**Background**

A public purchasing body supplies hospitals from regional stores. Its pickers walk long rounds behind hand trolleys. It will tender for a picking assist robot that drives ahead of the picker, shows the next order line and carries the tote.

**Goals**

- Carry one 600 x 400 mm tote, 100 kg in all, on an open deck no higher than 350 mm.
- Travel at 1.5 m/s. Start loaded at 0.5 m/s² on a 4% ramp.
- Brake from full speed within 1.1 m, loaded, on a smooth level floor (friction 0.4).
- Turn round in a 1.2 m aisle.
- Show the order on a screen centred 900 to 1,150 mm above the floor.
- Find its way without floor marks.
- Work an 8-hour shift at 150 W on average.
- Let a site technician change the battery with hand tools in 20 minutes.

**Constraints**

- At most 950 mm long, 600 mm wide, 1,350 mm high and 95 kg empty.
- Dry indoor floors, with joints and dips of 6 mm. The driven wheels must keep their grip.
- People share the aisles: ISO 3691-4, with detection of a person lying down (200 mm high) to PL d.
- Abuse: 800 N from a foot on a deck corner, 300 N from a hand at the top, 200 N on the screen or a stop button.
- Existing docks: three sprung contacts one above the other, 17 mm apart, the middle one 123 mm above the floor; up to 58 V and 20 A, with a 24 V pilot in the middle.
- 150 robots a year, at most EUR 25,000 each, with EUR 30,000 for all tooling.
- The maker assembles, welds and machines in house. Regional suppliers offer castings, mouldings, extrusions, sheet metal, printing, forming, rubber and electronics.

---

**1. What the wheels must push and stop**

I plan for 79 kg empty, but the pieces may add up to about 85 kg, so I size the drives for 186 kg loaded. Starting on the ramp takes 186 x (0.5 + 9.81 x (0.02 + 0.04)) = 202 N, with 0.02 for rolling resistance. On two 165 mm wheels that is 8.4 N m each. A hard stop of 2 m/s², which only a fault in the drive could bring, takes 13.8 N m each.

**2. Turning in a 1.2 m aisle**

Two wheels driven separately turn the robot on the spot. With their axle 300 mm behind mid-length, the nose would sweep a circle of about 1.45 m. With the axle at mid-length the farthest corner is 437 mm away, so the circle is 0.88 m. Four swivel casters carry the ends.

**3. Grip that grows with the tote**

Six wheels on a rigid frame would leave a drive wheel hanging over a dip. Sprung drive wheels would need about 500 N of preload for the loaded start on the ramp at friction 0.4. That leaves some 330 N on the casters of an empty robot, which would then rock.

I put each drive wheel and front caster on a rocker. Its pivot is 130 mm ahead of the axle and 120 mm behind the caster's swivel. With the caster trailing 24 mm, the wheel takes 96/226 = 42% of the pivot's load, whatever the load is. A 6 mm dip under the drive wheel swings the rocker by less than 2 degrees; the buffers touch at 3.5. Two 4 N/mm springs centre each rocker and a damper steadies the body.

| Axis | Needs | Has |
|---|---|---|
| Drive wheel | 8.4 N m on the ramp, 13.8 N m in a hard stop | 0.8 x 15 x 0.85 = 10 N m rated, 25 N m peak |
| Rocker pivot | 860 N a side in a hard stop with all the load in the tote's front half, 34 mm outboard of the bracket's middle | 20 mm hardened shaft at about 40 MPa |
| Casters | up to about 520 N each in that case | 80 kg each |

Two 6204 bearings in a housing carry each wheel, so the gearbox sees torque only.

**4. Two drives between the wheels**

The gearbox's mounting face is 160 mm from the middle plane. A straight motor, 138 mm with brake and encoder, would leave 22 mm for its gearbox. So a right-angle 15:1 gearbox carries the motor upright. At 3,000 rpm the wheels give 1.7 m/s, which the safety controller holds to 1.5.

**5. A folded floor between two walls**

A welded tube frame would need a separate bracket for nearly every unit. Folded sheet gives the flanges for nothing and needs no tooling. The base is 4 mm S235: a low belly for drives and battery between two shelves. Two 3 mm side frames stand on it, with every flange turned inward. They carry the deck, the boxes and the leads. Fenders wall off the wheels.

The deck is 5 mm aluminium at 13.5 kg/m², where 3 mm steel would weigh 23.6; that helps the mass limit. A 10 mm aluminium bearer stands under the nose deck's rear corners. A foot 65 mm outboard of the side frame puts about 40 MPa in it at the screw's hole: 800 N x 65 mm, less the fall to the hole, over 1,200 mm³.

**6. A mast that a hand will push**

The screen must face the picker behind, and the tote must load from behind and from the sides. So the mast stands ahead of the tote, with 618 mm of deck behind it.

Its core is a 40 x 40 x 3 mm aluminium tube, welded to a foot on the front shelf. Held by the foot alone, 300 N at the top would put 322 N m into a weld-softened section. A clamp and stay therefore hold it again, 268 mm above the floor, on a deck screwed to both side frames. Above the stay the weakest section is at the lowest cross holes: 300 N x 810 mm / 3,490 mm³ = 70 MPa.

A folded steel neck carries screen and camera head. Its two bolts pass through sleeves, so they don't crush the tube.

**7. Seeing people, and stopping**

The safety scanner's plane is level at 150 mm, under the 200 mm of a person lying down. A lidar in a slot above it and cameras in nose and head do the navigating. A switching edge wraps the nose, and there is a stop button at each end.

A 2 m/s² stop would suit good floors only, so the drive ramps down at 1.2 m/s², and the scanner's fields allow for that. It asks for a friction of about 0.34 with the load centred in the tote, and about 0.45 with all of it in the tote's rear half.

The motors' spring brakes have 0.5 N m each. With 36 N of rolling resistance they alone give (2 x 0.5 x 15 / 0.0825 + 36) / 186 = 1.2 m/s², where 1.3 N m would give over 2.5. A stop from full speed takes 1.5/1.2 = 1.25 s, so the stop buttons cut the drive's power after 1.5 s.

**8. Power, dock and leads**

A 50.4 V, 30 Ah battery holds 1,512 Wh; 25 Ah would last only 6.7 h once aged to 80%. Its 84 round cells of 5 Ah, 21 mm across and 70 mm long, fit the 164 x 190 x 180 mm case in two layers. It sits low behind the axle. Three plated pads in an insulating block meet the dock. The outer two reach the battery only through a diode module and a contactor that the charger's pilot works, so they are not live from within.

Leads lie in saddles along both side frames, power mostly left and signals mostly right. Four run inside the mast core. Each motor lead hangs in a bow and is tied near the pivot, so the rocker hardly moves it.

**9. Covers within the tooling money**

EUR 30,000 is EUR 200 a robot in the first year. Injection moulds for five large shells would pass that. Tail, nose cover, nose top and both mast shells are vacuum formed in ABS, which asks for draft, round corners and trimmed openings. The side covers are routed from 10 mm ABS sheet.

**Making**

- Frame, brackets, rockers: laser cut, folded where needed, welded; coated or zinc plated. The base's working holes are drilled in one jig after welding, so no bend lies between two of them.
- Pivot brackets, mast core, mast stay and clamp: sawn and drilled.
- Shafts, hubs, housings, sleeves: turned.
- Treads: NBR, moulded on the hubs.
- Screen back, head, charge block: milled. Screen bezel, end caps and grip cups: printed in PA12.
- Mats, gasket, light diffusers: laser cut.
- Bought: motors, gearboxes, bearings, casters, dampers, battery, drive, safety units, sensors, display, switches.

**Assembly and service**

1. Weld and coat the base, press in its nuts, fit charge block and rear casters.
2. Build both drive modules on the bench and slide them with their brackets onto the pivot shaft. Lower this axle onto two dowels. Add front casters and springs.
3. Fit rails, mast core and scanner, then side frames, beams and electrics.
4. Fit the nose from the front, then tail, side covers and nose deck.
5. Fit neck, screen and head, and close the mast shells.
6. Lower in the battery, strap it and close the deck.

For a battery change, eight deck screws and two strap screws come out. The mat has holes over the deck screws.

**Check**

| Target | Verdict |
|---|---|
| Tote; deck under 350 mm | Met in size: 618 mm behind the mast, 458 mm wide; 310 mm high. The deck under 100 kg is to be tested |
| 1.5 m/s; ramp start | Speed and torque met by calculation: 1.7 m/s, 8.4 of 10 N m. With the load at the tote's rear, grip on the ramp is missed at friction 0.4: the stop's 186 x 1.2 - 36 = 187 N asks for 0.45, so 202 N asks for about 0.49. Centred, at about 0.37, it is to be tested |
| Braking in 1.1 m | 0.94 m at 1.2 m/s² with the load centred, about 1.03 m with it at the tote's rear, where the wheels slip at 1.09 m/s². That leaves about 0.11 and 0.045 s for the stop system to respond; its delay is to be worked out and both stops tested |
| 1.2 m aisle | The 0.88 m circle fits and leaves 160 mm a side; whether the added scanners can guard a turn in that without tripping on the shelves is to be tested |
| Screen height | Met: 1,025 mm |
| No floor marks | To be tested |
| 8 h at 150 W | 1,512/150 = 10.1 h with a new battery, and 8.1 h once it has aged to 80%; to be tested |
| Battery in 20 minutes | To be tested |
| Size | Met as drawn: 845 x 512 x 1,190 mm; the added scanners must fit into the 105 mm of length and 88 mm of width left |
| 95 kg | 79 to 85 kg by estimate, which leaves 10 kg for the added scanners and the mast joint: to be weighed |
| 6 mm joints and dips | Travel suffices; grip to be tested |
| ISO 3691-4, PL d | Missed astern and abeam; ahead, plane at 150 mm; PL d of the whole stop system to be calculated and tested |
| 800, 300 and 200 N | 300 N missed, as the empty robot tips; 200 N on the screen may tip it too; strength under all three to be tested |
| Docks | Met in position: pads at 17 mm pitch, middle at 123 mm; charging to be tested |
| Price and tooling | Not costed yet, which must be done before release; served by folded sheet, formed covers and bought drives |

Weak spots:

- About 118 N sideways at the head tips the empty robot. The brief's 300 N would tip it even at 95 kg on a 600 mm stance, which stands 95 x 9.81 x 300 / 1,190 = 235 N. So the mast needs a sprung joint that yields first, and goes on yielding until the hand slips off; its force and travel are to be worked out. On the screen, 200 N gives 200 x cos 19° x 1.025 = 194 N m, where the empty robot stands 79 x 9.81 x 0.226 = 175 N m on its front casters if its mass centres over the axle. That centre must be found; if the robot tips, the joint must yield there too or the casters move forward.
- Under 300 N the stresses in the neck, the deck that steadies the mast and the side frames aren't shown; they must be calculated, and any piece near yield thickened.
- With all the load in the tote's front half, a hard stop nearly lifts the rear casters. In the rear half it takes grip from the drive wheels, so pivots and rear casters must be placed anew to load those wheels more. Whether the tote may be loaded evenly instead is a question for the buyer.
- Down the 4% ramp at friction 0.4, braking falls to about 1.0 m/s² by the drive and to 1.2 - 9.81 x 0.04 = 0.8 by the brakes alone, so the robot must slow down there by itself, to a speed still to be set and put to the buyer. The scanner's fields must cover the weakest stop, down the ramp with the load at the tote's rear; it is to be measured, and the robot will halt more often.
- Nothing looks astern and the safety scanner doesn't look abeam, so reversing and turning on the spot are held to 0.3 m/s. The brief wants people detected there too: tail and sides need safety scanners, which cost money and room.

Open points, not yet in the model that follows:

- Release waits for the mast joint, the new wheel layout, the lower ramp speed, the longer fields, the added scanners, the stresses under 300 N and the costing.

design.py (build123d, millimetres) builds the pieces and their assembly, and ends with product, the parts list, where each made piece names the folder of its shop programs. Its other words: bodies: what moves as one, the first standing still; joins: how the copies of a body hold; joints: a tree, each at 0 in the pose drawn; stops: copies that meet at the end of a range; loops: pins that close a linkage; couples: gears, screws, belts and cables; rolls: how it runs on the floor; springs: their two ends; cables: drawn only; order: each copy with the way it comes from, and how far; show: about six seconds of the product at work; along: threaded on before the wire is fixed; carries: the load of its use; yearly: how many are made in a year; spec: the ratings, loads, sizes and flows of such a product; drives: what moves each axis; tools: tool points with their payload; unit: two parts of one bought reducer or screw. Part 1 of 5:

FILE: design.py
"""Warehouse picking assist robot: a differential-drive tote carrier with a mast, screen and camera head.

x points to the nose, y to the left, z up; the origin is on the floor between the drive wheels.
Frame plates and covers are drawn about that origin, all other pieces about their own.
"""

import functools
import math
import re

from build123d import *


# Body and deck
TAIL_X, NOSE_X, HALF_WIDTH, SKIRT_Z = -400, 400, 240, 50
SEAM_REAR, SEAM_FRONT, SEAM_GAP = -300, 180, 1
DECK_Z, DECK_T, MAT_T, DECK_HALF, DECK_R = 304, 5, 1, 229, 60
DECK_REAR, DECK_FRONT, DECK_CHEEK = -368, (358, 108), (234, 224)
DECK_TOP = DECK_Z + DECK_T + MAT_T
DECK_SCREWS_X, MAT_JOINT, MAT_HOLES = (-335, -210, -65, 80), 0.2, (12, 9)  # where the two mats butt; round the deck's and the nose's screws
DECK_TONGUE = (252, 54)  # end and width; it covers the slots by which the nose's pieces slide off the mast
POSTS = [(259, 90), (259, -90), (344, 42), (344, -42)]
POST_SPIGOT, POST_HOLE, POST_EDGE, POST_WASHER_T, POST_SQUEEZE = 8, 9, 0.5, 4, 0.7  # the hole is the nose top's
WALL, MAST_WALL, WALL_PLAY = 3, 2.8, 0.2  # of the formed covers, and the room left for a wall that comes out thick
COVER_HOLE = 5.5  # for M4, with room to set the seams

# Side covers and their lights
COVER_T, COVER_CHAMFER, COVER_TOP = 10, 7, DECK_Z + DECK_T
COVER_IN, COVER_X = HALF_WIDTH - COVER_T, (SEAM_REAR + SEAM_GAP / 2, SEAM_FRONT - SEAM_GAP / 2)
COVER_SCREWS, RECESS_DEPTH, RECESS_R = [(-292.5, 59), (172, 64)], 6, 4
REAR_RECESS, FRONT_RECESS = (-285, 68), (165, 72, 96)  # inner edge, top; where the slant runs out
LIGHT_X, LIGHT_Z, LIGHT_R, LIGHT_END, LIGHT_BREAK = -101, 236, 40, 125, (-8, 20)  # centre line; round ends at these x
LIGHT_W, DIFFUSER_T = 18, 2
CREASE_W, CREASE_DEPTH, CREASE_RISE = (17, 4), 1, 12  # at the light and past the edge; the upper one rises, the lower one falls
FINGER_NOTCH = (-125, 20, 290)  # from, to, bottom
GRIP_CUP = (22, 2, 10)  # reach under the deck, wall, brim
CHANNEL_W, CHANNEL_DEPTH, STRIP_W, STRIP_T, LEAD_HOLE = 13, 7, 10, 2, 6
STRIP_FEEDS = (LIGHT_BREAK[0] - 4, LIGHT_BREAK[1] + 4, LIGHT_END - 35)
LIGHT_SOCKET, LIGHT_SOCKET_Z = (12, 16, 26), 245
WHEEL_RELIEF = (96, 182, 5)  # half length, top, depth
HOOK_W, HOOK_Z, HOOK_DEPTH, HOOK_LIFT = 30, (274, 294), 15, 8

# Tail
TAIL_R, TAIL_DRAFT, TAIL_EDGE, TAIL_SKIRT = 80, 2, 6, 47
TAIL_SCREWS_Z = (78, 262)
TAIL_STOP = (-55, 234)
PANEL_X, PANEL_WINDOW, PANEL_Z, PANEL_SCREWS_Z = -394, (200, 98), 221, (182, 224)  # the button plate's face, and the tail's window over it
BUTTON_PLATE = ((130, 168, 237), (103, 274))  # half width, foot and top of the part that is screwed on; half width and top of the rest
BUTTON_Z, BUTTONS_Y, MAIN_SWITCH = 192, (-88, -60, -32, -4), (-12, 240)  # power, reset, brake release and charge socket
FAN_AT, FAN, FAN_BORE, FAN_HOLES, FILTER_T = (56, PANEL_Z), (80, 25), 76, (71.5, 71.5), 6  # 80 mm fan
STOP_HOLE, BUTTON_HOLE = 22.5, 19.25  # IEC 60947-5-1 panel hole; 19 mm push button
DOCK_Z, DOCK_SIZE, DOCK_T, DOCK_R, DOCK_EDGE = 123, (152, 70), 28, 8, 2
PAD_SIZE, PAD_T, PAD_PITCH, PAD_SUNK, PAD_SCREW_Y, PAD_SLEEVE_D = (116, 12), 8, 17, 2, 36, 8
DOCK_SCREWS, DOCK_SEAT = (132, 52), (9.5, 10)  # counterbore, and what is left under it

# Nose
NOSE_R, NOSE_HALF, NOSE_Z, NOSE_DRAFT, NOSE_EDGE = 160, 238, 86, 1, 6
SLOT_Z, SLOT_X = (210, 255), (238, 316)  # floor and ceiling; back wall at the sides and in the middle
TOP_HALF, TOP_CHEEK_X, TOP_FRONT, TOP_R, TOP_DRAFT, TOP_EDGE = 235, 250, (387, 118), 20, 2, 7
NOSE_STOP = (0.57, 279)  # share of the way along the right cheek, height
BUMPER_Z, BUMPER_DEPTH, BUMPER_LEAD = (58, 84), 26, (-65, 72)
END_CAP_X, END_CAP_Z, END_CAP_T, END_CAP_SCREWS = (187, 240), (47, 85), 21, [(200, 70), (227, 70)]
NOSE_SCREWS_X, SCANNER_DECK_SCREWS_X, NOSE_LEDGE = (298, 326), (203, 245), SLOT_Z[0] - WALL - WALL_PLAY
BEARER_T, BEARER_TIP, BEARER_FOOT, BEARER_SEAT, BEARER_ARCH = 10, (217, 14), 140, (14, 6), (52, 84, 14)  # y and depth; y; round a screw's head; from, to, high

# Sensors in the nose. The safety scanner's plane is level and under the 200 of a lying person (ISO 3691-4); the slot over it is the navigation lidar's
SCAN_Z, SCANNER_X, SCANNER_WELL = 150, 349, (305, 96)  # rear edge and width of the opening in the shelf
WINDOW_H, WINDOW_ENDS_D, WINDOW_RUN, WINDOW_ENDS_X = 24, 100, 170, NOSE_X + 12  # 260 wide; its ends are rounds that flare with the beam
SCANNER_BODY, SCANNER_HEAD, SCANNER_BEAM = (80, 55), (62, 40), 67  # across and high; the beam over the foot
SCANNER_HOLES = [(x, y) for x in (-8, 30) for y in (-30, 30)]
CRADLE_X, CRADLE_HALF, CRADLE_LIFT, LEVEL_SCREWS_Y, JACK_PITCH = (332, 388), 70, 3, 61, 42  # lift: the gap under its flanges, in which it is levelled
LIDAR_X, LIDAR_BASE, LIDAR_HEAD, LIDAR_HOLES, LIDAR_PORT = 343, (54, 20), (40, 21), [(-5, 18), (-5, -18)], (322, 0)  # across and high
CAMERA_X, CAMERA_Z, CAMERA_EYES, CAMERA_EYE_D, CAMERA_HOLES, CAMERA_FOOT = 355, 279, (-30, 0, 30), 20, 45, (24, 60)  # foot: long and wide

# Mast: rows of height, rear face and front face
MAST_HALF, MAST_DRAFT, MAST_R, GASKET_T, GASKET_SQUEEZE = 38, 3, (5, 6, 8), 5, 1.6  # radii: rear edge, crease, front edge
MAST_BEVEL = (0.35, 10)  # each side falls away toward the front: share of the depth, and by how much
MAST_ROWS = [(313, 254, 327), (360, 254, 327), (405, 254, 327), (450, 253, 324), (500, 253, 316), (550, 252, 310), (600, 252, 309),
             (660, 251, 309), (720, 250, 309), (770, 247, 309), (815, 243, 309), (850, 239, 308), (875, 239, 307), (900, 246, 307),
             (925, 255, 309), (955, 265, 318), (990, 277, 330), (1025, 289, 342), (1055, 299, 352), (1080, 308, 356), (1106, 317, 356)]
MAST_X, CORE, CORE_WALL, CORE_R, CORE_TOP, CORE_PORT, SLEEVE_D = 279, 40, 3, 3, 925, (150, 28), 10
FOOT, FOOT_T, FOOT_SOCKET, FOOT_HOLES, FOOT_DOWEL, FOOT_DOWELS = (100, 200), 12, 5, (80, 176), 6.03, [(0, 38), (0, -38)]
BOSS_D, POST_D, BOSSES = 16, 10, [(MAST_X, 380), (MAST_X, 590), (MAST_X, 800), (322, 1045)]
BOSS_SEAT, GUIDE_TUBE, GUIDE_HOLE = (16.2, 36), (14, 1.5), 14.25  # size and y of a seat in the shells; outside and wall
NECK_T, NECK_BOLTS_Z, NECK_BACK, NECK_KNEE, NECK_SPAN = 3, (826, 886), 37, (66, 73), (-78, 93)  # knee: up the screen and behind it
NECK_PLAY, NECK_HOLE = 0.4, 6.2  # a side, for the tube's and the folds' scatter, until the bolts draw the cheeks shut; for M6
HEAD_PLATE_X, HEAD_PLATE_W, HEAD_PLATE_T = (322.5, 349), 50, 5
STAY, STAY_SCREWS_Y, CLAMP, CLAMP_BOLTS_Y = (16, 104, 20), (42, -42), (12, 68, 20), (26, -26)

# Screen: x across it, y up it, z out of it
SCREEN_AT, SCREEN_LEAN, SCREEN_VIEW = (256, 0, 1025), 19, (194, 132)
CASE_W, CASE_TOP, CASE_CHIN, CASE_BOTTOM, CASE_CHIN_DROP = 230, 80, -81, -132, 23
CASE_SEAM, CASE_DEPTH, CASE_WALL, CASE_R, CASE_BEVEL, CASE_GROOVE = 15, 30, 2.5, 12, 9, (2, 0.8)
BEZEL_END = -112  # on the chin the bezel ends 1 thick, short of a feather edge
ANTENNA_AT, ANTENNA_RISE, ANTENNA_LENGTH = (92, -14), 45, 54
DISPLAY, VESA = (204, 144, 16), 75  # VESA MIS-D 75, M4
CASE_SCREWS = [(-107.5, 50), (107.5, 50), (-100, -85), (100, -85)]
CASE_PAD, CASE_PAD_SCREWS, CASE_PORT = (40, -62, 34), [(x, u) for x in (-9, 9) for u in (-50, 22)], (-14, (22, 44), 8)
DISPLAY_PLUGS, DISPLAY_PLUG_L = dict(lan=(-3, (16, 14)), supply=(-27, (12, 10))), 26  # RJ45 with its boot, and 24 V: up the screen, size
CASE_POCKETS = [((72, 0), (52, 132)), ((-72, 0), (52, 132)), ((22, -12), (80, 28)), ((0, 50), (56, 32)), ((0, -94), (180, 30))]  # middle, size
SCREEN_INSERT, ANTENNA_HOLE, JACK_NUT_T, CASE_SEAT = (5, 12), 6.6, 1.7, 4  # bore and depth; for an SMA bulkhead, and its nut; under the screws' heads

# Head
HEAD_X, HEAD_Z, HEAD_SIZE, HEAD_R, HEAD_CHAMFER = 323, 1107, (80, 86), 22, 6
HEAD_FLOOR, HEAD_BAND, HEAD_CAP, HEAD_EDGE, HEAD_WINDOW, HEAD_SILL = 10, 47, 36, 4, 30, 14
HEAD_WALL, HEAD_BAY, PANE, HEAD_ROOM, HEAD_PORT_D, HEAD_THREAD = 3, 23, (35, 36.5, 2), (62, 30), 16, (10, 12.5)
HEAD_PORT_X, HEAD_SCREW_Y, HEAD_CAP_SCREWS, HEAD_CAMERA_SCREWS = 13, 14, (59, 62), [(-13, 12), (-13, -12)]
HEAD_PLUG = (12, 6.5, 20)  # USB-C
CAP_SEAT, CAP_BORE = 8, 6.5  # under and round the heads of M3 screws

# Wheels
WHEEL_D, WHEEL_W, TRACK, RIM_D, RIM_BORE, CAP_D, CAP_T, CAP_EDGE = 165, 45, 415, 136, 126, 112, 5, 1.5
AXLE_Z, WHEEL_IN = WHEEL_D / 2, (TRACK - WHEEL_W) / 2
CASTER_D, CASTER_W, CASTER_TRAIL, CASTER_H = 75, 25, 24, 100
CASTERS = [(250, 158), (250, -158), (-300, 142), (-300, -142)]
CASTER_HOLES, CASTER_PLATE = (64, 50), (84, 68)

# Drive module, as distances from the middle plane
# Each arm is a rocker with the drive wheel behind its pivot and the front caster before it, so the wheel's grip grows with the load.
# The pivot is as far forward as that grip allows; two springs centre the rocker, and a damper keeps the body from pitching on it
ARM_Y, ARM_T, ARM_R, ARM_TRAVEL, ARM_BORE, ARM_PCD = 165, 10, 47, 3.5, 60, 78
ARM_TAIL_Z, ARM_WAIST, ARM_NOSE_Z, ARM_TAB, CASTER_PAD_T = 104, (33, 96), 138, 30, 8  # top of its tail; under and over the pivot; top over the caster
ARM_TOOL_HOLES, ARM_TOOL_HOLE = [(-56, 74), (180, 110)], 8  # by which it is screwed down for boring
PIVOT, PIVOT_D, PIVOT_BOSS, BUSH = (130, 58), 20, (30, 28), (23, 30, 11.5, 1.5)  # bush: outside, flange, length, flange's thickness
PIVOT_BRACKET, PIVOT_BRACKET_Y, PIVOT_SCREWS, PIVOT_DOWEL = (60, 15, 35), 144, (-22, 22), (5.03, 6)
PIVOT_PLAY, PIVOT_THREAD, PIVOT_CAP_T = 0.25, (16, 20), 3  # at each end of a boss
BUFFER, BUFFERS_X = (20, 8, 10), (-62, 312)  # across, high, stud; under the arm's tail and nose
SPRING_X, SPRING_D, SPRING_WIRE, SPRING_COILS, SPRING_FREE, SPRING_FITTED = -92, 21, 2.2, 9, 63, 46  # 4 N/mm each; both still press at the buffers
SPRING_GUIDE, SPRING_CAP, SEAT_SIZE, SEAT_T, SEAT_SLOT = (12, 2.5), (22, 3), (44, 26), 4, (19, 14.5)  # outside and wall; across and thick
SEAT_SLOT_BACK = 0.75  # the slot's middle behind the guide, since the seat swings further forward than back
SEAT_X, HORN_R, DAMPER_PINS_X, DAMPER_Z, DAMPER_Y = -84, 12, (-52, 68), 160, 147.5  # the damper's pins: on the side frame and on the arm's horn
DAMPER_D, DAMPER_ROD, DAMPER_EYE, DAMPER_STROKE, DAMPER_PIN_L = 16, 6, (10, 12), 20, 20  # eye: bore and width
BEARING, BEARINGS_Y, SPACER_L, SPACER_D = (20, 47, 14), (170, 188), 4, 27  # 6204
HOUSING_Y, HOUSING_FLANGE, CLIP_GROOVE = (163.5, 204), (92, 8), (49.5, 1.85)  # DIN 472
SHAFT_Y, STUB_D, COLLAR_D, SHAFT_THREAD = (130, 164, 224.5), 16, 26, (17, 21)
STUB_KEY, WHEEL_KEY, MOTOR_KEY = (5, 25, 146.5, 3), (6, 16, 214.5, 3.5), (5, 20, -16, 3)  # DIN 6885 A: width, length, middle, depth in the shaft
HUB_WEB, HUB_DISH, HUB_HOLES = 21, 120, (6, 76, 24)
GEAR_RATIO, MOTOR_Y, MOTOR_RISE, MOTOR_SQUARE, MOTOR_SPIGOT, MOTOR_PCD, MOTOR_SHAFT = 15, 75, 58, 60, 50, 70, (14, 30)
MOTOR_STACK = (8, 80, 112, 138)  # ends of flange, stator, brake and encoder

# Frame
BASE_T, BELLY_Z, BELLY_HALF, RISERS_X = 4, 36, 180, (-228, 178)
ARM_NOTCH, BRACKET_SEAT = (-48, 142), (PIVOT[0] - 40, 156)  # where each begins, and the belly's edge there
CASTER_WINDOW = ((200, 298), (120, 196), 124)  # x, y, and the side frame's edge over it
SHELF_TOP, BELLY_TOP = CASTER_H + BASE_T, BELLY_Z + BASE_T
PLATE_T, THIN_T, APRON_Z = 3, 2, (52, 112)
EDGE_BREAK = 0.3  # on cut edges that a hand meets
FRONT_APRON, REAR_APRON = (394, 154, 163), (TAIL_X + WALL, 75, -280)  # outer face, outer radius, where the ends stop
FRAME_Y, FRAME_LIP, LIP_Y, FRAME_NOSE, GEAR_NOTCH, SHAFT_NOTCH = 135, 31, 116, (182, 262, 356), (40, 150), (26, 72)
FEET = [((-383, -237), SHELF_TOP), ((-205, -73), BELLY_TOP), ((47, 109), BELLY_TOP), ((145, 165), BELLY_TOP), ((302, 352), SHELF_TOP)]
FOOT_INSET, FOOT_HOLE, NUT_CLEAR, DRIVER_HOLE, FRAME_DOWELS_X = 11, 7, 13, 12, (-300, 327)  # hole: ISO 273 coarse, for M6
DECK_LIPS, NOSE_LIP = [(-362, -303), (-236, 110)], (284, 332)
FENDER_T, FENDER_R, FENDER_VENTS = 1.5, 150, ((36, 4), 160, [*range(-220, -120, 10), *range(130, 200, 10)])  # each slot's size, y and x
FENDER_LINE = [(-278, 111), (-107, 111), (-107, 181), (85, 181), (113, 153), (346, 153)]
BEAMS_X, BEAM_W, BEAM_LIP, BEAM_SCREW_Z, BEAM_SCREWS = (-278, 138), 44, 22, 256, (-9, 9)
OUTRIGGER_Z, OUTRIGGER_TIP = 273, (224, 288)
WINDOWS = [((-180, 266), (120, 36)), ((138, 205), (44, 60))]  # cable windows in each side frame
SADDLES, SADDLE, SADDLE_HOLE = [*[(x, 224) for x in (-345, -232, -125, -12, 85)], (290, 174)], (6, 36, 22), 4.8  # wire saddles: width, and the room inside

# Electrics
BIG_BOX, BIG_BOX_HOLES, SMALL_BOX, SMALL_BOX_HOLES, STANDBY_BOX = (-225, 165), (216, 76), (208, 200), (70, 72), (-64, 232)
BOARD_AT, BOARD, BOARD_R, BOARD_STAND = (48, 242), (130, 86, 1.6), 3, 10
BOARD_HOLES = [(-60, -38), (-60, 38), (60, -38), (60, 38), (0, -24), (0, 24)]
BATTERY_X, BATTERY, RUBBER_T, STRAP_W, STRAP_SCREWS_X = -136, (164, 190, 180), 3, 64, (-247, -33)
BATTERY_Z, STRAP_PAD = BELLY_TOP + PLATE_T + RUBBER_T, (6, 4)  # the foam's thickness, free and squeezed
RAIL_SECTION, RAIL_SPACER = (35, 7.5), 35  # EN 60715 top hat; the front rail stands over the pivot shaft
SPACER_SIZE, SPACER_GAP, SPACER_SCREWS = (76, 16), 38, (-31, 31)  # its two bridges; between their legs
RAILS = [(-302, SHELF_TOP, 205, 140), (125, BELLY_TOP + RAIL_SPACER, 140, 100)]  # x, z, length, between its screws
RAIL_SCREWS = [(x, s * apart / 2, z) for x, z, _, apart in RAILS for s in (1, -1)]
IMU_X, IMU_SCREWS, SPEAKER_AT, SPEAKER_SCREWS, SOUND_HOLE = 10, (-25, 25), (206, 40), [(-17, 17), (17, -17)], 7
BUMPER_PORT, PORT_D = (350, -88), 12
SHELF_TOOL_HOLES_X, BELLY_TOOL_HOLES_X, BASE_TOOL_HOLE = (RAILS[0][0], MAST_X), (BATTERY_X, IMU_X), 8  # by which the base plate is screwed down for breaking its edges
RESISTOR_AT, RESISTOR, RESISTOR_HOLES = (-343, 268), (66, 48, 24), (35, 37)  # on the left frame, outside
CONTACTOR_AT, CONTACTOR, CONTACTOR_HOLES = (-340, 268), (64, 44, 40), (-24, 24)  # for charging; on the right frame, inside
LEAD_STAY_X, LEAD_STAY_Y, LEAD_STAY_W, LEAD_STAY_TOP, TIE = 100, 80, 60, 180, (3.6, 1)
LEAD_STAY_FOOT, LEAD_STAY_SCREWS = (30, 20), [(-8, 12), (8, 12)]
MOTOR_LEADS = dict(power=(7, 92, 142), brake=(4, 108, 157), encoder=(5, 120, 170))  # diameter; x and z of its tie
DOWEL_PRESS, SET_SCREW_L = 0.03, 8
CLEAR = {3: 3.4, 4: 4.5, 5: 5.5, 6: 6.6, 8: 9}  # ISO 273 medium
CLINCH = {4: (5.4, 7.9, 2), 5: (6.4, 8.7, 2), 6: (8.7, 11, 4)}  # hole, body, height


# Features that many pieces share
ADD, CUT, KEEP = Mode.ADD, Mode.SUBTRACT, Mode.INTERSECT
SIDES = (1, -1)  # left, right
FROM_BASE = (Align.CENTER, Align.CENTER, Align.MIN)
O, X, Y, Z = Vector(0, 0, 0), Vector(1, 0, 0), Vector(0, 1, 0), Vector(0, 0, 1)
SCREEN = Plane(origin=SCREEN_AT, x_dir=-Y, z_dir=(-X).rotate(Axis.Y, SCREEN_LEAN))


def tan(degrees):
    return math.tan(math.radians(degrees))


def span(size, middle=0):
    return middle - size / 2, middle + size / 2


def grid(xs, ys):
    return [(x, y) for x in xs for y in ys]


def corners(size, about=(0, 0)):
    return grid(span(size[0], about[0]), span(size[1], about[1]))


def ring(pcd, count=4, start=45):
    return [tuple((X * pcd / 2).rotate(Axis.Z, start + k * 360 / count))[:2] for k in range(count)]


def level(z):
    return Plane.XY.offset(z)


def side_view(y):
    """A plane with sketch coordinates (x, z); it faces -y."""
    return Plane.XZ.offset(-y)


def end_view(x):
    """A plane with sketch coordinates (y, z); it faces +x."""
    return Plane.YZ.offset(x)


def on_screen(up, back):
    """(x, z) of a point so far up the screen and behind its face."""
    point = SCREEN.from_local_coords((0, up, -back))
    return point.X, point.Z


def block(xs, ys, zs, mode=ADD):
    with Locations((sum(xs) / 2, sum(ys) / 2, sum(zs) / 2)):
        Box(*(abs(b - a) for a, b in (xs, ys, zs)), mode=mode)


def rod(d, start, way, length, mode=ADD):
    with Locations(Plane(origin=start, z_dir=way)):
        Cylinder(d / 2, length, align=FROM_BASE, mode=mode)


def bores(d, plane, spots, depth, mode=CUT):
    """Holes from a plane: along its normal, or against it if depth is negative."""
    with BuildSketch(plane) as circles:
        with Locations(*spots):
            Circle(d / 2)
    extrude(circles.sketch, amount=depth, dir=plane.z_dir, mode=mode)


def sunk_holes(size, plane, spots, depth):
    """Clearance holes against the plane's normal, countersunk for ISO 10642."""
    with Locations(*[plane.location * Pos(*spot) for spot in spots]):
        CounterSinkHole(CLEAR[size] / 2, 1.12 * size, depth, 90)


def tapped_holes(size, plane, spots, thread, drilled):
    """Blind holes against the plane's normal: the thread at its major diameter, then the tap drill."""
    bores(size, plane, spots, -thread)
    bores({3: 2.5, 4: 3.3, 5: 4.2, 6: 5, 8: 6.8}[size], plane, spots, -drilled)


def outline(plane, points):
    """A closed sketch through (u, v) or (u, v, corner radius)."""
    clockwise = sum(a[0] * b[1] - a[1] * b[0] for a, b in zip(points, [*points[1:], points[0]])) < 0
    with BuildSketch() as flat:
        Polygon(*[p[:2] for p in points[::-1 if clockwise else 1]], align=None)
        for p in points:
            if len(p) > 2:
                fillet(flat.vertices().sort_by_distance((*p[:2], 0))[0], p[2])
    return plane * flat.face()


def both_sides(half):
    """An outline that is symmetric about its first axis, from one half."""
    return [*half, *[(p[0], -p[1], *p[2:]) for p in reversed(half) if p[1]]]


def rounded(plane, size, r, about=(0, 0)):
    with BuildSketch(plane) as sketch:
        with Locations(about):
            SlotOverall(*size) if 2 * r == size[1] else RectangleRounded(*size, r)
    return sketch.sketch


def turned(points, mode=ADD):
    """Revolves a half section of (radius, z) about z."""
    revolve(outline(Plane.XZ, points), Axis.Z, mode=mode)


def folded(plane, line, t, r=None):
    """The section of a sheet whose middle follows a line, bent at each corner to the inside radius r (one thickness if left out)."""
    points = [Vector(*p) for p in line]
    ways = [(b - a).normalized() for a, b in zip(points, points[1:])]
    faces = {1: [], -1: []}
    for point, before, after in zip(points, [ways[0], *ways], [*ways, ways[-1]]):
        mitre, turn = Z.cross(before + after) * (t / 2 / (1 + before.dot(after))), before.cross(after).Z
        for side, face in faces.items():
            radius = [(r or t) + (t if side * turn < 0 else 0)] if abs(turn) > 1e-6 else []
            face.append((*tuple(point + mitre * side)[:2], *radius))
    return outline(plane, faces[1] + faces[-1][::-1])


def flange(start, end, out, up, reach, t):
    """A square flange on the sheet's edge from start to end (at mid-thickness); it stands reach from the sheet's middle."""
    plane = Plane(origin=start, x_dir=out, z_dir=out.cross(up))
    run = Vector(end) - Vector(start)
    extrude(folded(plane, [(-t, 0), (1.5 * t, 0), (1.5 * t, reach)], t), amount=run.length, dir=run.normalized())


def other_hand(shape):
    with BuildPart() as twin:
        add(shape.mirror(Plane.XZ))
    return twin.part


# Frame
FOOT_SCREWS = [(x, z) for (a, b), z in FEET for x in ((a + FOOT_INSET, b - FOOT_INSET) if b - a > 40 else [(a + b) / 2])]
FRONT_CASTER_SCREWS, REAR_CASTER_SCREWS = ([spot for caster in pair for spot in corners(CASTER_HOLES, caster)] for pair in (CASTERS[:2], CASTERS[2:]))
BUFFERS = list(zip(BUFFERS_X, (BELLY_TOP, SHELF_TOP)))
BEAM_HOLES = [(x + dx, BEAM_SCREW_Z) for x in BEAMS_X for dx in BEAM_SCREWS]
BOX_HOLES, STANDBY_HOLES = corners(BIG_BOX_HOLES, BIG_BOX) + corners(SMALL_BOX_HOLES, SMALL_BOX), corners(SMALL_BOX_HOLES, STANDBY_BOX)
STANDOFFS = [(BOARD_AT[0] + x, BOARD_AT[1] + z) for x, z in BOARD_HOLES]
RESISTOR_SCREWS, CONTACTOR_SCREWS = corners(RESISTOR_HOLES, RESISTOR_AT), [(CONTACTOR_AT[0] + dx, CONTACTOR_AT[1]) for dx in CONTACTOR_HOLES]
LIDAR_SCREWS, SPACER_HOLES = [(LIDAR_X + x, y) for x, y in LIDAR_HOLES], [(x + dx, y) for x, y, _ in RAIL_SCREWS[2:] for dx in SPACER_SCREWS]
PULL_SCREWS, JACK_SCREWS = (grid(xs, (LEVEL_SCREWS_Y, -LEVEL_SCREWS_Y)) for xs in ([sum(CRADLE_X) / 2], span(JACK_PITCH, sum(CRADLE_X) / 2)))
SCANNER_Z, CRADLE_TOP, DAMPER_PINS = SCAN_Z - SCANNER_BEAM, SHELF_TOP + CRADLE_LIFT + PLATE_T, grid(DAMPER_PINS_X, [DAMPER_Z])
SPEAKER_HOLES = [(SPEAKER_AT[0] + dx, SPEAKER_AT[1] + dy) for dx, dy in SPEAKER_SCREWS]
MAST_BOLTS, MAST_DOWELS = corners(FOOT_HOLES, (MAST_X, 0)), [(MAST_X + x, y) for x, y in FOOT_DOWELS]
STAY_X, STAY_Z = MAST_X - (CORE + STAY[0]) / 2, SLOT_Z[1] + PLATE_T
STAY_SCREWS, STAY_BOLT_Z = grid([STAY_X], STAY_SCREWS_Y), STAY_Z + STAY[2] / 2
LEAD_STAY_HOLES = [(LEAD_STAY_X + x, s * (LEAD_STAY_Y - y)) for s in SIDES for x, y in LEAD_STAY_SCREWS]
TAIL_FLANGES = [(REAR_APRON[0], TAIL_SCREWS_Z[1:], 20), (PANEL_X + PLATE_T, PANEL_SCREWS_Z, 12)]  # for the tail and for the button plate: face, screws, margin
SCANNER = Pos(SCANNER_X, 0, SCANNER_Z)


def left_and_right(xs, y):
    return [(x, s * y) for s in SIDES for x in xs]


def make_base_plate():
    """One folded plate: a low belly for drives and battery between two shelves. The front casters rise through windows in theirs,
    and the scanner stands in a well. All but its tooling holes are drilled in one jig once it is folded and welded, so no bend lies between two of them."""
    rear, front, half = REAR_APRON[0] + PLATE_T, FRONT_APRON[0] - PLATE_T, COVER_IN - PLATE_T
    shelf, belly, dock = CASTER_H + BASE_T / 2, BELLY_Z + BASE_T / 2, DOCK_SCREWS[0] / 2 + 8
    (notch, narrow), (seat, wide), (well, well_half) = ARM_NOTCH, BRACKET_SEAT, (SCANNER_WELL[0], SCANNER_WELL[1] / 2)
    (window_rear, window_front), (window_in, window_out), _ = CASTER_WINDOW
    with BuildPart() as plate:
        extrude(folded(Plane.XZ, [(rear, shelf), (RISERS_X[0], shelf), (RISERS_X[0], belly), (RISERS_X[1], belly), (RISERS_X[1], shelf), (front, shelf)], BASE_T),
                amount=half, both=True)
        extrude(outline(Plane.XY, both_sides([
            (rear + 22, dock, 5), (rear, dock), (rear, half, REAR_APRON[1] - PLATE_T), (REAR_APRON[2], half), (RISERS_X[0] - 25, BELLY_HALF),
            (notch, BELLY_HALF, 5), (notch, narrow, 5), (seat, narrow, 5), (seat, wide, 5),
            (window_rear, wide, 5), (window_rear, window_in, 5), (window_front, window_in, 5), (window_front, window_out, 5), (window_rear, window_out, 5), (window_rear, half),
            (front, half, FRONT_APRON[1] - PLATE_T), (front, well_half), (well, well_half, 5)])), amount=DECK_Z, mode=KEEP)
        through = dict(plane=Plane.XY, depth=DECK_Z)
        bores(CLINCH[6][0], spots=left_and_right([x for x, _ in FOOT_SCREWS], LIP_Y) + REAR_CASTER_SCREWS + grid(STRAP_SCREWS_X, [0]), **through)
        bores(CLINCH[6][0], spots=left_and_right([PIVOT[0] + dx for dx in PIVOT_SCREWS], PIVOT_BRACKET_Y) + left_and_right([*BUFFERS_X, SPRING_X], ARM_Y), **through)
        bores(5 - DOWEL_PRESS, spots=left_and_right(PIVOT[:1], PIVOT_BRACKET_Y) + left_and_right(FRAME_DOWELS_X, LIP_Y), **through)
        bores(CLEAR[8], spots=MAST_BOLTS, **through)
        bores(6 - DOWEL_PRESS, spots=MAST_DOWELS, **through)
        bores(5, spots=PULL_SCREWS, **through)
        bores(4, spots=[p[:2] for p in RAIL_SCREWS[:2]] + SPACER_HOLES + LEAD_STAY_HOLES + grid([IMU_X], IMU_SCREWS), **through)
        bores(3, spots=SPEAKER_HOLES, **through)
        bores(SOUND_HOLE, spots=[SPEAKER_AT] + [(SPEAKER_AT[0] + x, SPEAKER_AT[1] + y) for x, y in ring(24, 6, 30)], **through)
        bores(PORT_D, spots=[BUMPER_PORT], **through)
        bores(BASE_TOOL_HOLE, spots=grid(SHELF_TOOL_HOLES_X + BELLY_TOOL_HOLES_X, [0]), **through)
    return plate.part


def apron(face, radius, ends, top):
    """A strip rolled to a U round the edge of a shelf."""
    x, y = face - math.copysign(PLATE_T / 2, face), COVER_IN - PLATE_T / 2
    extrude(folded(level(APRON_Z[0]), [(ends, y), (x, y), (x, -y), (ends, -y)], PLATE_T, radius - PLATE_T), amount=top - APRON_Z[0])


def front_apron_blank():
    with BuildPart() as strip:
        apron(*FRONT_APRON, APRON_Z[1])
        bores(CLINCH[4][0], side_view(HALF_WIDTH), COVER_SCREWS[1:], 2 * HALF_WIDTH)
        bores(CLEAR[4], side_view(HALF_WIDTH), END_CAP_SCREWS, 2 * HALF_WIDTH)
        bores(PORT_D, end_view(NOSE_X), [BUMPER_LEAD], -20)
    return strip.part


def make_front_apron():
    """Its lower edge, which a hand meets under the bumper, is broken on both sides."""
    with BuildPart() as strip:
        add(front_apron_blank())
        chamfer(strip.faces().sort_by(Axis.Z)[0].edges(), EDGE_BREAK)
    return strip.part


def make_rear_apron():
    """Its raised middle carries the charge block."""
    with BuildPart() as strip:
        apron(*REAR_APRON, APRON_Z[1])
        face, half, top = end_view(REAR_APRON[0]), DOCK_SIZE[0] / 2 + 4, DOCK_Z + DOCK_SIZE[1] / 2 + 4
        extrude(outline(face, [(-half, APRON_Z[1]), (-half, top, DOCK_R), (half, top, DOCK_R), (half, APRON_Z[1])]), amount=PLATE_T)
        extrude(rounded(face, (DOCK_SCREWS[0] - 20, 2 * PAD_PITCH + 22), 5, (0, DOCK_Z)), amount=PLATE_T, mode=CUT)
        bores(CLINCH[5][0], face, corners(DOCK_SCREWS, (0, DOCK_Z)), PLATE_T)
        bores(CLINCH[4][0], face, grid((LIP_Y, -LIP_Y), TAIL_SCREWS_Z[:1]), PLATE_T)
        bores(CLINCH[4][0], side_view(HALF_WIDTH), COVER_SCREWS[:1], 2 * HALF_WIDTH)
    return strip.part


@functools.cache
def side_frame():
    """A web with all its flanges turned inward: five feet, the deck's bearers, two ledges in the nose and two flanges in the tail."""
    t, bend, mid = PLATE_T, 2 * PLATE_T, FRAME_Y - PLATE_T / 2
    top, low, high, upper, lower, reach = DECK_Z - bend, BELLY_TOP + bend, SHELF_TOP + bend, SLOT_Z[1] - bend, NOSE_LEDGE - bend, FRAME_LIP - t / 2
    (upper_rear, rear), step = (x + bend for x, _, _ in TAIL_FLANGES), BUTTON_PLATE[0][2] + 2
    (shaft_rear, shaft_front), ((caster_rear, caster_front), _, over_caster) = span(SHAFT_NOTCH[0], PIVOT[0]), CASTER_WINDOW
    face = side_view(FRAME_Y)
    with BuildPart() as frame:
        extrude(outline(face, [
            (rear, high), (RISERS_X[0] + 10, high, 6), (RISERS_X[0] + 10, low, 5), (-GEAR_NOTCH[0], low, 5), (-GEAR_NOTCH[0], GEAR_NOTCH[1], 30), (*GEAR_NOTCH, 30),
            (GEAR_NOTCH[0], low, 5), (shaft_rear, low), (shaft_rear, SHAFT_NOTCH[1], 12), (shaft_front, SHAFT_NOTCH[1], 12), (shaft_front, low),
            (RISERS_X[1] - 10, low, 3), (RISERS_X[1] - 10, high, 6), (caster_rear, high, 5), (caster_rear, over_caster, 6), (caster_front, over_caster, 6), (caster_front, high, 3),
            (FRAME_NOSE[2], high), (FRAME_NOSE[2], lower, 10), (FRAME_NOSE[1], lower, 5), (FRAME_NOSE[1], upper), (FRAME_NOSE[0] - 2, upper, 12), (FRAME_NOSE[0] - 20, top, 5),
            (upper_rear, top, 10), (upper_rear, step), (rear, step)]), amount=t)
        for (a, b), z in FEET:
            flange((a, mid, z + bend), (b, mid, z + bend), -Z, -Y, reach, t)
        for (a, b), z in [*[(lip, top) for lip in DECK_LIPS], ((FRAME_NOSE[0] + 8, FRAME_NOSE[1] - 4), upper), (NOSE_LIP, lower)]:
            flange((a, mid, z), (b, mid, z), Z, -Y, reach, t)
            for x, foot in FOOT_SCREWS:
                if a < x < b:
                    bores(DRIVER_HOLE, level(z), [(x, LIP_Y)], bend)
        for x, screws, margin in TAIL_FLANGES:
            flange((x + bend, mid, screws[0] - margin), (x + bend, mid, screws[-1] + margin), -X, -Y, reach, t)
            bores(CLINCH[4][0], end_view(x), grid([LIP_Y], screws), t)
        for x, z in FOOT_SCREWS:
            bores(FOOT_HOLE, level(z), [(x, LIP_Y)], t)
        bores(5.2, level(SHELF_TOP), [(FRAME_DOWELS_X[0], LIP_Y)], t)  # a hole and a slot for the dowels
        extrude(rounded(level(SHELF_TOP), (9, 5.2), 2.6, (FRAME_DOWELS_X[1], LIP_Y)), amount=t, mode=CUT)
        bores(NUT_CLEAR, level(SHELF_TOP), [(x, y) for x, y in REAR_CASTER_SCREWS if 0 < y < FRAME_Y], t)  # over the rear caster's inner nuts
        bores(CLINCH[5][0], level(DECK_Z), grid(DECK_SCREWS_X, [LIP_Y]), -t)
        bores(CLINCH[5][0], level(SLOT_Z[1]), grid(SCANNER_DECK_SCREWS_X, [LIP_Y]), -t)
        bores(CLINCH[4][0], level(NOSE_LEDGE), grid(NOSE_SCREWS_X, [LIP_Y]), -t)
        bores(CLEAR[6], face, BEAM_HOLES + DAMPER_PINS[:1], t)
        bores(CLINCH[4][0], face, BOX_HOLES, t)
        bores(4.2, face, STANDOFFS, t)  # clinch standoffs
        bores(SADDLE_HOLE, face, SADDLES, t)
        for middle, size in WINDOWS:
            extrude(rounded(face, size, 15, middle), amount=t, mode=CUT)
    return frame.part


def make_left_frame():
    with BuildPart() as frame:
        add(side_frame())
        bores(CLINCH[4][0], side_view(FRAME_Y), STANDBY_HOLES + RESISTOR_SCREWS, PLATE_T)
    return frame.part


def make_right_frame():
    with BuildPart() as frame:
        add(other_hand(side_frame()))
        bores(CLEAR[4], side_view(-FRAME_Y), CONTACTOR_SCREWS, -PLATE_T)
    return frame.part


@functools.cache
def make_left_fender():
    """Welded to the side frame, it walls the wheel and the front caster off from the electrics. The fan's air and the buzzer's sound leave by its slots."""
    rear, edge, front = FENDER_LINE[0][0], COVER_IN - 1, FRONT_APRON[0] - 4
    size, y, xs = FENDER_VENTS
    with BuildPart() as fender:
        extrude(folded(side_view(FRAME_Y), FENDER_LINE, FENDER_T), amount=edge - FRAME_Y, dir=Y)
        extrude(outline(Plane.XY, [(rear, 0), (rear, edge, 6), (front, edge, FENDER_R), (front, 0)]), amount=DECK_Z, mode=KEEP)
        with BuildSketch():
            with Locations(*grid(xs, [y])):
                SlotOverall(*size, rotation=90)
        extrude(amount=DECK_Z, mode=CUT)
    return fender.part


def make_right_fender():
    return other_hand(make_left_fender())


def make_cross_beam():
    """A channel under the deck with a tab at each end."""
    t, half = THIN_T, FRAME_Y - PLATE_T
    flat = (BEAM_W / 2 - 2 * t, half - 2 * t)
    with BuildPart() as beam:
        block(span(2 * flat[0]), span(2 * flat[1]), (-t, 0))
        for s in SIDES:
            flange((s * flat[0], 3 - flat[1], -t / 2), (s * flat[0], flat[1] - 3, -t / 2), X * s, -Z, BEAM_LIP, t)
            flange((1 - flat[0], s * flat[1], -t / 2), (flat[0] - 1, s * flat[1], -t / 2), Y * s, -Z, DECK_Z - BEAM_SCREW_Z + 11, t)
        bores(CLINCH[5][0], side_view(half), grid(BEAM_SCREWS, [BEAM_SCREW_Z - DECK_Z]), 2 * half)
    return beam.part


def make_outrigger():
    """The side cover hooks over its turned-up tip."""
    t, (tip_y, tip_z) = PLATE_T, OUTRIGGER_TIP
    y, z = tip_y - FRAME_Y - t / 2, OUTRIGGER_Z - BEAM_SCREW_Z - t / 2
    with BuildPart() as bracket:
        extrude(folded(Plane.YZ, [(t / 2, -11), (t / 2, z), (y, z), (y, tip_z - BEAM_SCREW_Z)], t), amount=BEAM_W / 2 - 2, both=True)
        bores(CLEAR[5], Plane.XZ, grid(BEAM_SCREWS, [0]), -t)
    return bracket.part


def make_battery_tray():
    y = BATTERY[1] / 2 + 1 + PLATE_T / 2
    with BuildPart() as tray:
        extrude(folded(Plane.YZ, [(-y, 30), (-y, PLATE_T / 2), (y, PLATE_T / 2), (y, 30)], PLATE_T), amount=BATTERY[0] / 2 - 4, both=True)
    return tray.part


def make_battery_mat():
    with BuildPart() as mat:
        extrude(rounded(Plane.XY, (BATTERY[0] - 12, BATTERY[1] - 10), 6), amount=RUBBER_T)
    return mat.part


def make_battery_strap():
    t = PLATE_T
    rear, front = span(BATTERY[0] + 2 + t, BATTERY_X)
    top = BATTERY_Z + BATTERY[2] + STRAP_PAD[1] + t / 2
    with BuildPart() as strap:
        extrude(folded(Plane.XZ, [(STRAP_SCREWS_X[0] - 8, SHELF_TOP + t / 2), (rear, SHELF_TOP + t / 2), (rear, top), (front, top),
                                  (front, BELLY_TOP + t / 2), (STRAP_SCREWS_X[1] + 10, BELLY_TOP + t / 2)], t), amount=STRAP_W / 2, both=True)
        bores(CLEAR[6], Plane.XY, grid(STRAP_SCREWS_X, [0]), DECK_Z)
    return strap.part


def make_strap_pad():
    with BuildPart() as pad:
        extrude(rounded(Plane.XY, (BATTERY[0] - 12, STRAP_W - 2), 4), amount=STRAP_PAD[0])
    return pad.part


def make_scanner_deck():
    """The ceiling of the slot: it carries the nose top, the lidar and the depth camera, and steadies the mast."""
    with BuildPart() as deck:
        face = level(SLOT_Z[1])
        extrude(outline(face, top_plan(WALL + 1.5, FRAME_NOSE[0] + 4)), amount=PLATE_T)
        extrude(core_slot(face, 1), amount=PLATE_T, mode=CUT)
        bores(CLEAR[4], face, POSTS + LIDAR_SCREWS, PLATE_T)
        bores(PORT_D, face, [LIDAR_PORT], PLATE_T)
        bores(CLEAR[5], face, left_and_right(SCANNER_DECK_SCREWS_X, LIP_Y), PLATE_T)
        bores(CLINCH[6][0], face, STAY_SCREWS, PLATE_T)
    return deck.part


POST_L, POST_SIZE = DECK_Z - STAY_Z, (12, 13, 16)  # diameter, depths of thread and drill
POST_SHOULDER = POST_L - WALL - POST_WASHER_T + POST_SQUEEZE


def nose_post_section():
    """From the top down."""
    r, spigot, edge = POST_SIZE[0] / 2, POST_SPIGOT / 2, POST_EDGE
    return [(0, POST_L), (spigot - edge, POST_L), (spigot, POST_L - edge), (spigot, POST_SHOULDER), (r - edge, POST_SHOULDER), (r, POST_SHOULDER - edge),
            (r, edge), (r - edge, 0), (0, 0)]


def make_nose_post():
    """Its spigot passes through the nose top and carries the nose deck. A rubber washer on its shoulder presses the nose top up against that deck,
    however thick the formed wall comes out."""
    with BuildPart() as post:
        turned(nose_post_section())
        tapped_holes(4, level(POST_L), [(0, 0)], *POST_SIZE[1:])
        tapped_holes(4, Plane.YX, [(0, 0)], *POST_SIZE[1:])
    return post.part


def bearer_blank():
    """Drawn flat, x to the left and y up from the floor."""
    (tip, deep), (wide, sunk), (inner, outer, high) = BEARER_TIP, BEARER_SEAT, BEARER_ARCH
    near, far = span(wide, LIP_Y)
    half = [(inner, STAY_Z), (inner, STAY_Z + high, 6), (outer, STAY_Z + high, 6), (outer, STAY_Z), (BEARER_FOOT, STAY_Z), (tip, DECK_Z - deep, 3), (tip, DECK_Z, 2),
            (far, DECK_Z), (far, DECK_Z - sunk, 2), (near, DECK_Z - sunk, 2), (near, DECK_Z)]
    with BuildPart() as blank:
        extrude(outline(Plane.XY, [(s * y, *rest) for s in SIDES for y, *rest in half[::s]]), amount=BEARER_T / 2, both=True)
    return blank.part


def make_nose_bearer():
    """On edge across both side frames, it carries the nose deck's rear corners; leads pass under its arches."""
    with BuildPart() as bearer:
        add(bearer_blank())
        bores(CLEAR[5], side_view(DECK_Z), grid((LIP_Y, -LIP_Y), [0]), DECK_Z - STAY_Z)
    return bearer.part


def make_rail_spacer():
    """A bridge over the pivot shaft."""
    t, (length, width) = THIN_T, SPACER_SIZE
    leg, top = (SPACER_GAP + t) / 2, RAIL_SPACER - t / 2
    with BuildPart() as bridge:
        extrude(folded(Plane.XZ, [(-length / 2, t / 2), (-leg, t / 2), (-leg, top), (leg, top), (leg, t / 2), (length / 2, t / 2)], t), amount=width / 2, both=True)
        bores(CLEAR[4], Plane.XY, grid(SPACER_SCREWS, [0]), t)
        bores(4, level(RAIL_SPACER), [(0, 0)], -t)
    return bridge.part

def make_lead_stay():
    """Its narrow foot stands behind the pivot shaft. The motor's leads lie on the face y = 0, each tied between two slots; the slots serve either side."""
    t, half, (wide, long), over = THIN_T, LEAD_STAY_W / 2, LEAD_STAY_FOOT, SHAFT_NOTCH[1]
    edge = [(wide / 2, 0), (wide / 2, over, 6), (half, over + half - wide / 2, 6), (half, LEAD_STAY_TOP, 6)]
    with BuildPart() as stay:
        extrude(folded(Plane.YZ, [(long, BELLY_TOP + t / 2), (-t / 2, BELLY_TOP + t / 2), (-t / 2, LEAD_STAY_TOP)], t), amount=half, both=True)
        extrude(outline(side_view(long), [(s * x, *rest) for s in SIDES for x, *rest in edge[::s]]), amount=2 * long, mode=KEEP)
        bores(CLEAR[4], level(BELLY_TOP), LEAD_STAY_SCREWS, t)
        with BuildSketch(side_view(0)):
            with Locations(*[(slot, z) for d, x, z in MOTOR_LEADS.values() for s in SIDES for slot in span(d + 2.6, s * (x - LEAD_STAY_X))]):
                RectangleRounded(3, 7, 1)
        extrude(amount=t, mode=CUT)
    return stay.part


def make_scanner_cradle():
    """A top hat that hangs the scanner in the shelf's well. It stands on four jack screws, by which the scan plane is levelled, and two screws pull it down on them."""
    t, (rear, front) = PLATE_T, CRADLE_X
    leg, brim, floor = SCANNER_BODY[0] / 2 + 1.5 * t, CRADLE_TOP - t / 2, SCANNER_Z - t / 2
    with BuildPart() as cradle:
        extrude(folded(end_view(rear), [(-CRADLE_HALF, brim), (-leg, brim), (-leg, floor), (leg, floor), (leg, brim), (CRADLE_HALF, brim)], t), amount=front - rear, dir=X)
        bores(CLEAR[5], Plane(SCANNER), SCANNER_HOLES, -t)
        bores(CLEAR[5], level(CRADLE_TOP), PULL_SCREWS, -t)
        bores(5, level(CRADLE_TOP), JACK_SCREWS, -t)
    return cradle.part


def make_camera_bracket():
    """An angle on the scanner deck that carries the depth camera; its two screws go on into the lidar."""
    t, (long, wide) = PLATE_T, CAMERA_FOOT
    x, z = CAMERA_X - t / 2, STAY_Z + t / 2
    with BuildPart() as bracket:
        extrude(folded(Plane.XZ, [(CAMERA_X - long, z), (x, z), (x, CAMERA_Z + 8)], t), amount=wide / 2, both=True)
        bores(CLEAR[4], level(STAY_Z), LIDAR_SCREWS, t)
        bores(CLEAR[3], end_view(CAMERA_X), grid(span(CAMERA_HOLES), [CAMERA_Z]), -t)
    return bracket.part


# Drive module. Round pieces have z along the axle
def key_shape(plane, key, about):
    return rounded(plane, (key[1], key[0]), key[0] / 2, about)


def key_seat(key, d):
    """The pocket for a parallel key on the +x side of a shaft along z."""
    extrude(key_shape(Plane(origin=(d / 2 - key[3], 0, 0), x_dir=Z, z_dir=X), key, (key[2], 0)), amount=d, mode=CUT)


def key_way_depth(key, d):
    return d / 2 - key[3] + key[0] + 0.3


def key_way(key, d, zs):
    """The groove for that key in a bore."""
    block((0, key_way_depth(key, d)), span(key[0]), zs, CUT)


def stop_face(k, angle):
    """The edge of the arm that lands flat on the rear (0) or front (1) buffer once the arm has swung nose down by angle."""
    (x, z), pivot = BUFFERS[k], Vector(PIVOT)
    return [tuple(pivot + (Vector(end, z + BUFFER[1]) - pivot).rotate(Axis.Z, angle))[:2] for end in span(BUFFER[0] + 4, x)]


SEAT_Z = BELLY_TOP + SPRING_FITTED
GUIDE_TOP = SEAT_Z + SEAT_T + SPRING_FITTED


def make_swing_arm():
    """Drawn flat, x forward and y up from the floor. Its tab locates the caster's pad, the slot in its tail the springs' seat; its horn works the damper."""
    (under, over), top, seat = ARM_WAIST, AXLE_Z + ARM_R, CASTER_H + CASTER_PAD_T
    (pad_rear, pad_front), (tab_rear, tab_front) = span(CASTER_PLATE[0], CASTERS[0][0]), span(ARM_TAB, CASTERS[0][0])
    (horn_rear, horn_front), horn_top = span(2 * HORN_R, DAMPER_PINS_X[1]), DAMPER_Z + HORN_R
    tail, nose = stop_face(0, -ARM_TRAVEL), stop_face(1, ARM_TRAVEL)
    heel = (pad_front, nose[1][1] - (nose[1][0] - pad_front) * tan(ARM_TRAVEL))  # the front stop face runs back to the pad, to clear the shelf on a squeezed buffer
    with BuildPart() as arm:
        extrude(outline(Plane.XY, [
            *tail, (-20, under, 40), (PIVOT[0] + 14, under, 25), (pad_rear - 6, seat, 10), (tab_rear, seat), (tab_rear, CASTER_H + 1), (tab_front, CASTER_H + 1), (tab_front, seat),
            (pad_front, seat), heel, nose[1], (nose[1][0], ARM_NOSE_Z - 3, 4), (pad_front, ARM_NOSE_Z, 40), (pad_rear - 13, ARM_NOSE_Z, 40), (PIVOT[0] + 5, over, 30),
            (horn_front + 12, over + 12, 15), (horn_front, horn_top, HORN_R - 2), (horn_rear, horn_top, HORN_R - 2), (horn_rear - 8, top, 15),
            (-30, top, 30), (tail[0][0] + 14, ARM_TAIL_Z, 10), (tail[0][0], ARM_TAIL_Z, 4)]), amount=ARM_T / 2, both=True)
        block(span(SEAT_SIZE[0], SEAT_X), span(SEAT_T + 0.3, SEAT_Z + SEAT_T / 2), span(ARM_T), CUT)
        face = level(ARM_T / 2)
        bores(ARM_BORE, face, [(0, AXLE_Z)], -ARM_T)
        bores(CLEAR[6], face, [(x, AXLE_Z + z) for x, z in ring(ARM_PCD)] + DAMPER_PINS[1:], -ARM_T)
        bores(PIVOT_BOSS[0] + 0.2, face, [PIVOT], -ARM_T)
        bores(ARM_TOOL_HOLE, face, ARM_TOOL_HOLES, -ARM_T)
    return arm.part


def make_spring_seat():
    """Welded into the arm's tail, with one spring under it and one over it; the guide passes through its slot."""
    with BuildPart() as seat:
        extrude(rounded(Plane.XY, SEAT_SIZE, 3), amount=SEAT_T)
        extrude(rounded(Plane.XY, SEAT_SLOT, SEAT_SLOT[1] / 2, (SPRING_X - SEAT_SLOT_BACK - SEAT_X, 0)), amount=SEAT_T, mode=CUT)
    return seat.part


def tube(outside, wall, length):
    with BuildPart() as piece:
        rod(outside, O, Z, length)
        rod(outside - 2 * wall, O, Z, length, CUT)
    return piece.part


def make_arm_spring():
    return tube(SPRING_D, SPRING_WIRE, SPRING_FITTED)


def make_spring_guide():
    """Screwed down on the belly, it guides both springs and sets their length."""
    return tube(*SPRING_GUIDE, GUIDE_TOP - BELLY_TOP)


def make_spring_cap():
    across, t = SPRING_CAP
    return tube(across, (across - CLEAR[6]) / 2, t)


def make_caster_pad():
    """Welded under the arm's nose; the caster's plate is screwed to it."""
    with BuildPart() as pad:
        extrude(rounded(Plane.XY, CASTER_PLATE, 8), amount=CASTER_PAD_T)
        block(span(ARM_TAB + 0.4), span(ARM_T + 0.4, ARM_Y - CASTERS[0][1]), (0, CASTER_PAD_T), CUT)
        bores(6, Plane.XY, corners(CASTER_HOLES), CASTER_PAD_T)
    return pad.part


def sleeve(outside, bore, length, edge=0.3):
    with BuildPart() as tube:
        rod(outside, O, Z, length)
        rod(bore, O, Z, length, CUT)
        chamfer(tube.edges().filter_by(GeomType.CIRCLE), edge)
    return tube.part


def make_pivot_boss():
    return sleeve(PIVOT_BOSS[0], BUSH[0], PIVOT_BOSS[1])


BOSS_Y = PIVOT_BRACKET_Y + PIVOT_BRACKET[1] / 2 + PIVOT_PLAY + BUSH[3]
PIVOT_HALF, PIVOT_HIGH, PIVOT_BORE = BOSS_Y + PIVOT_BOSS[1] + BUSH[3] + PIVOT_PLAY, PIVOT[1] - BELLY_TOP, PIVOT_D + 0.03


def make_pivot_bracket():
    """It is slid onto the shaft on the bench, and turns on its one dowel to suit the shaft before it is screwed to the belly; a set screw then holds the shaft."""
    length, thick, high = PIVOT_BRACKET
    with BuildPart() as bracket:
        Box(length, thick, high, align=FROM_BASE)
        bores(PIVOT_BORE, side_view(thick), [(0, PIVOT_HIGH)], 2 * thick)
        chamfer(bracket.edges().filter_by(GeomType.CIRCLE).sort_by(Axis.Y)[0], 0.5)  # on the inner side
        bores(CLEAR[6], Plane.XY, grid(PIVOT_SCREWS, [0]), high)
        bores(PIVOT_DOWEL[0], Plane.XY, [(0, 0)], PIVOT_DOWEL[1])
        bores(6, level(PIVOT_HIGH), [(0, 0)], high)
    return bracket.part


def make_pivot_shaft():
    """Hardened and ground h6 as sold; it runs from side to side, and takes the moments of both rockers."""
    with BuildPart() as shaft:
        Cylinder(PIVOT_D / 2, 2 * PIVOT_HALF)
        chamfer(shaft.edges().filter_by(GeomType.CIRCLE), 1)
        for s in SIDES:
            tapped_holes(8, Plane(origin=Z * s * PIVOT_HALF, z_dir=Z * s), [(0, 0)], *PIVOT_THREAD)
    return shaft.part


def make_pivot_cap():
    with BuildPart() as cap:
        rod(BUSH[1], O, Z, PIVOT_CAP_T)
        rod(CLEAR[8], O, Z, PIVOT_CAP_T, CUT)
    return cap.part
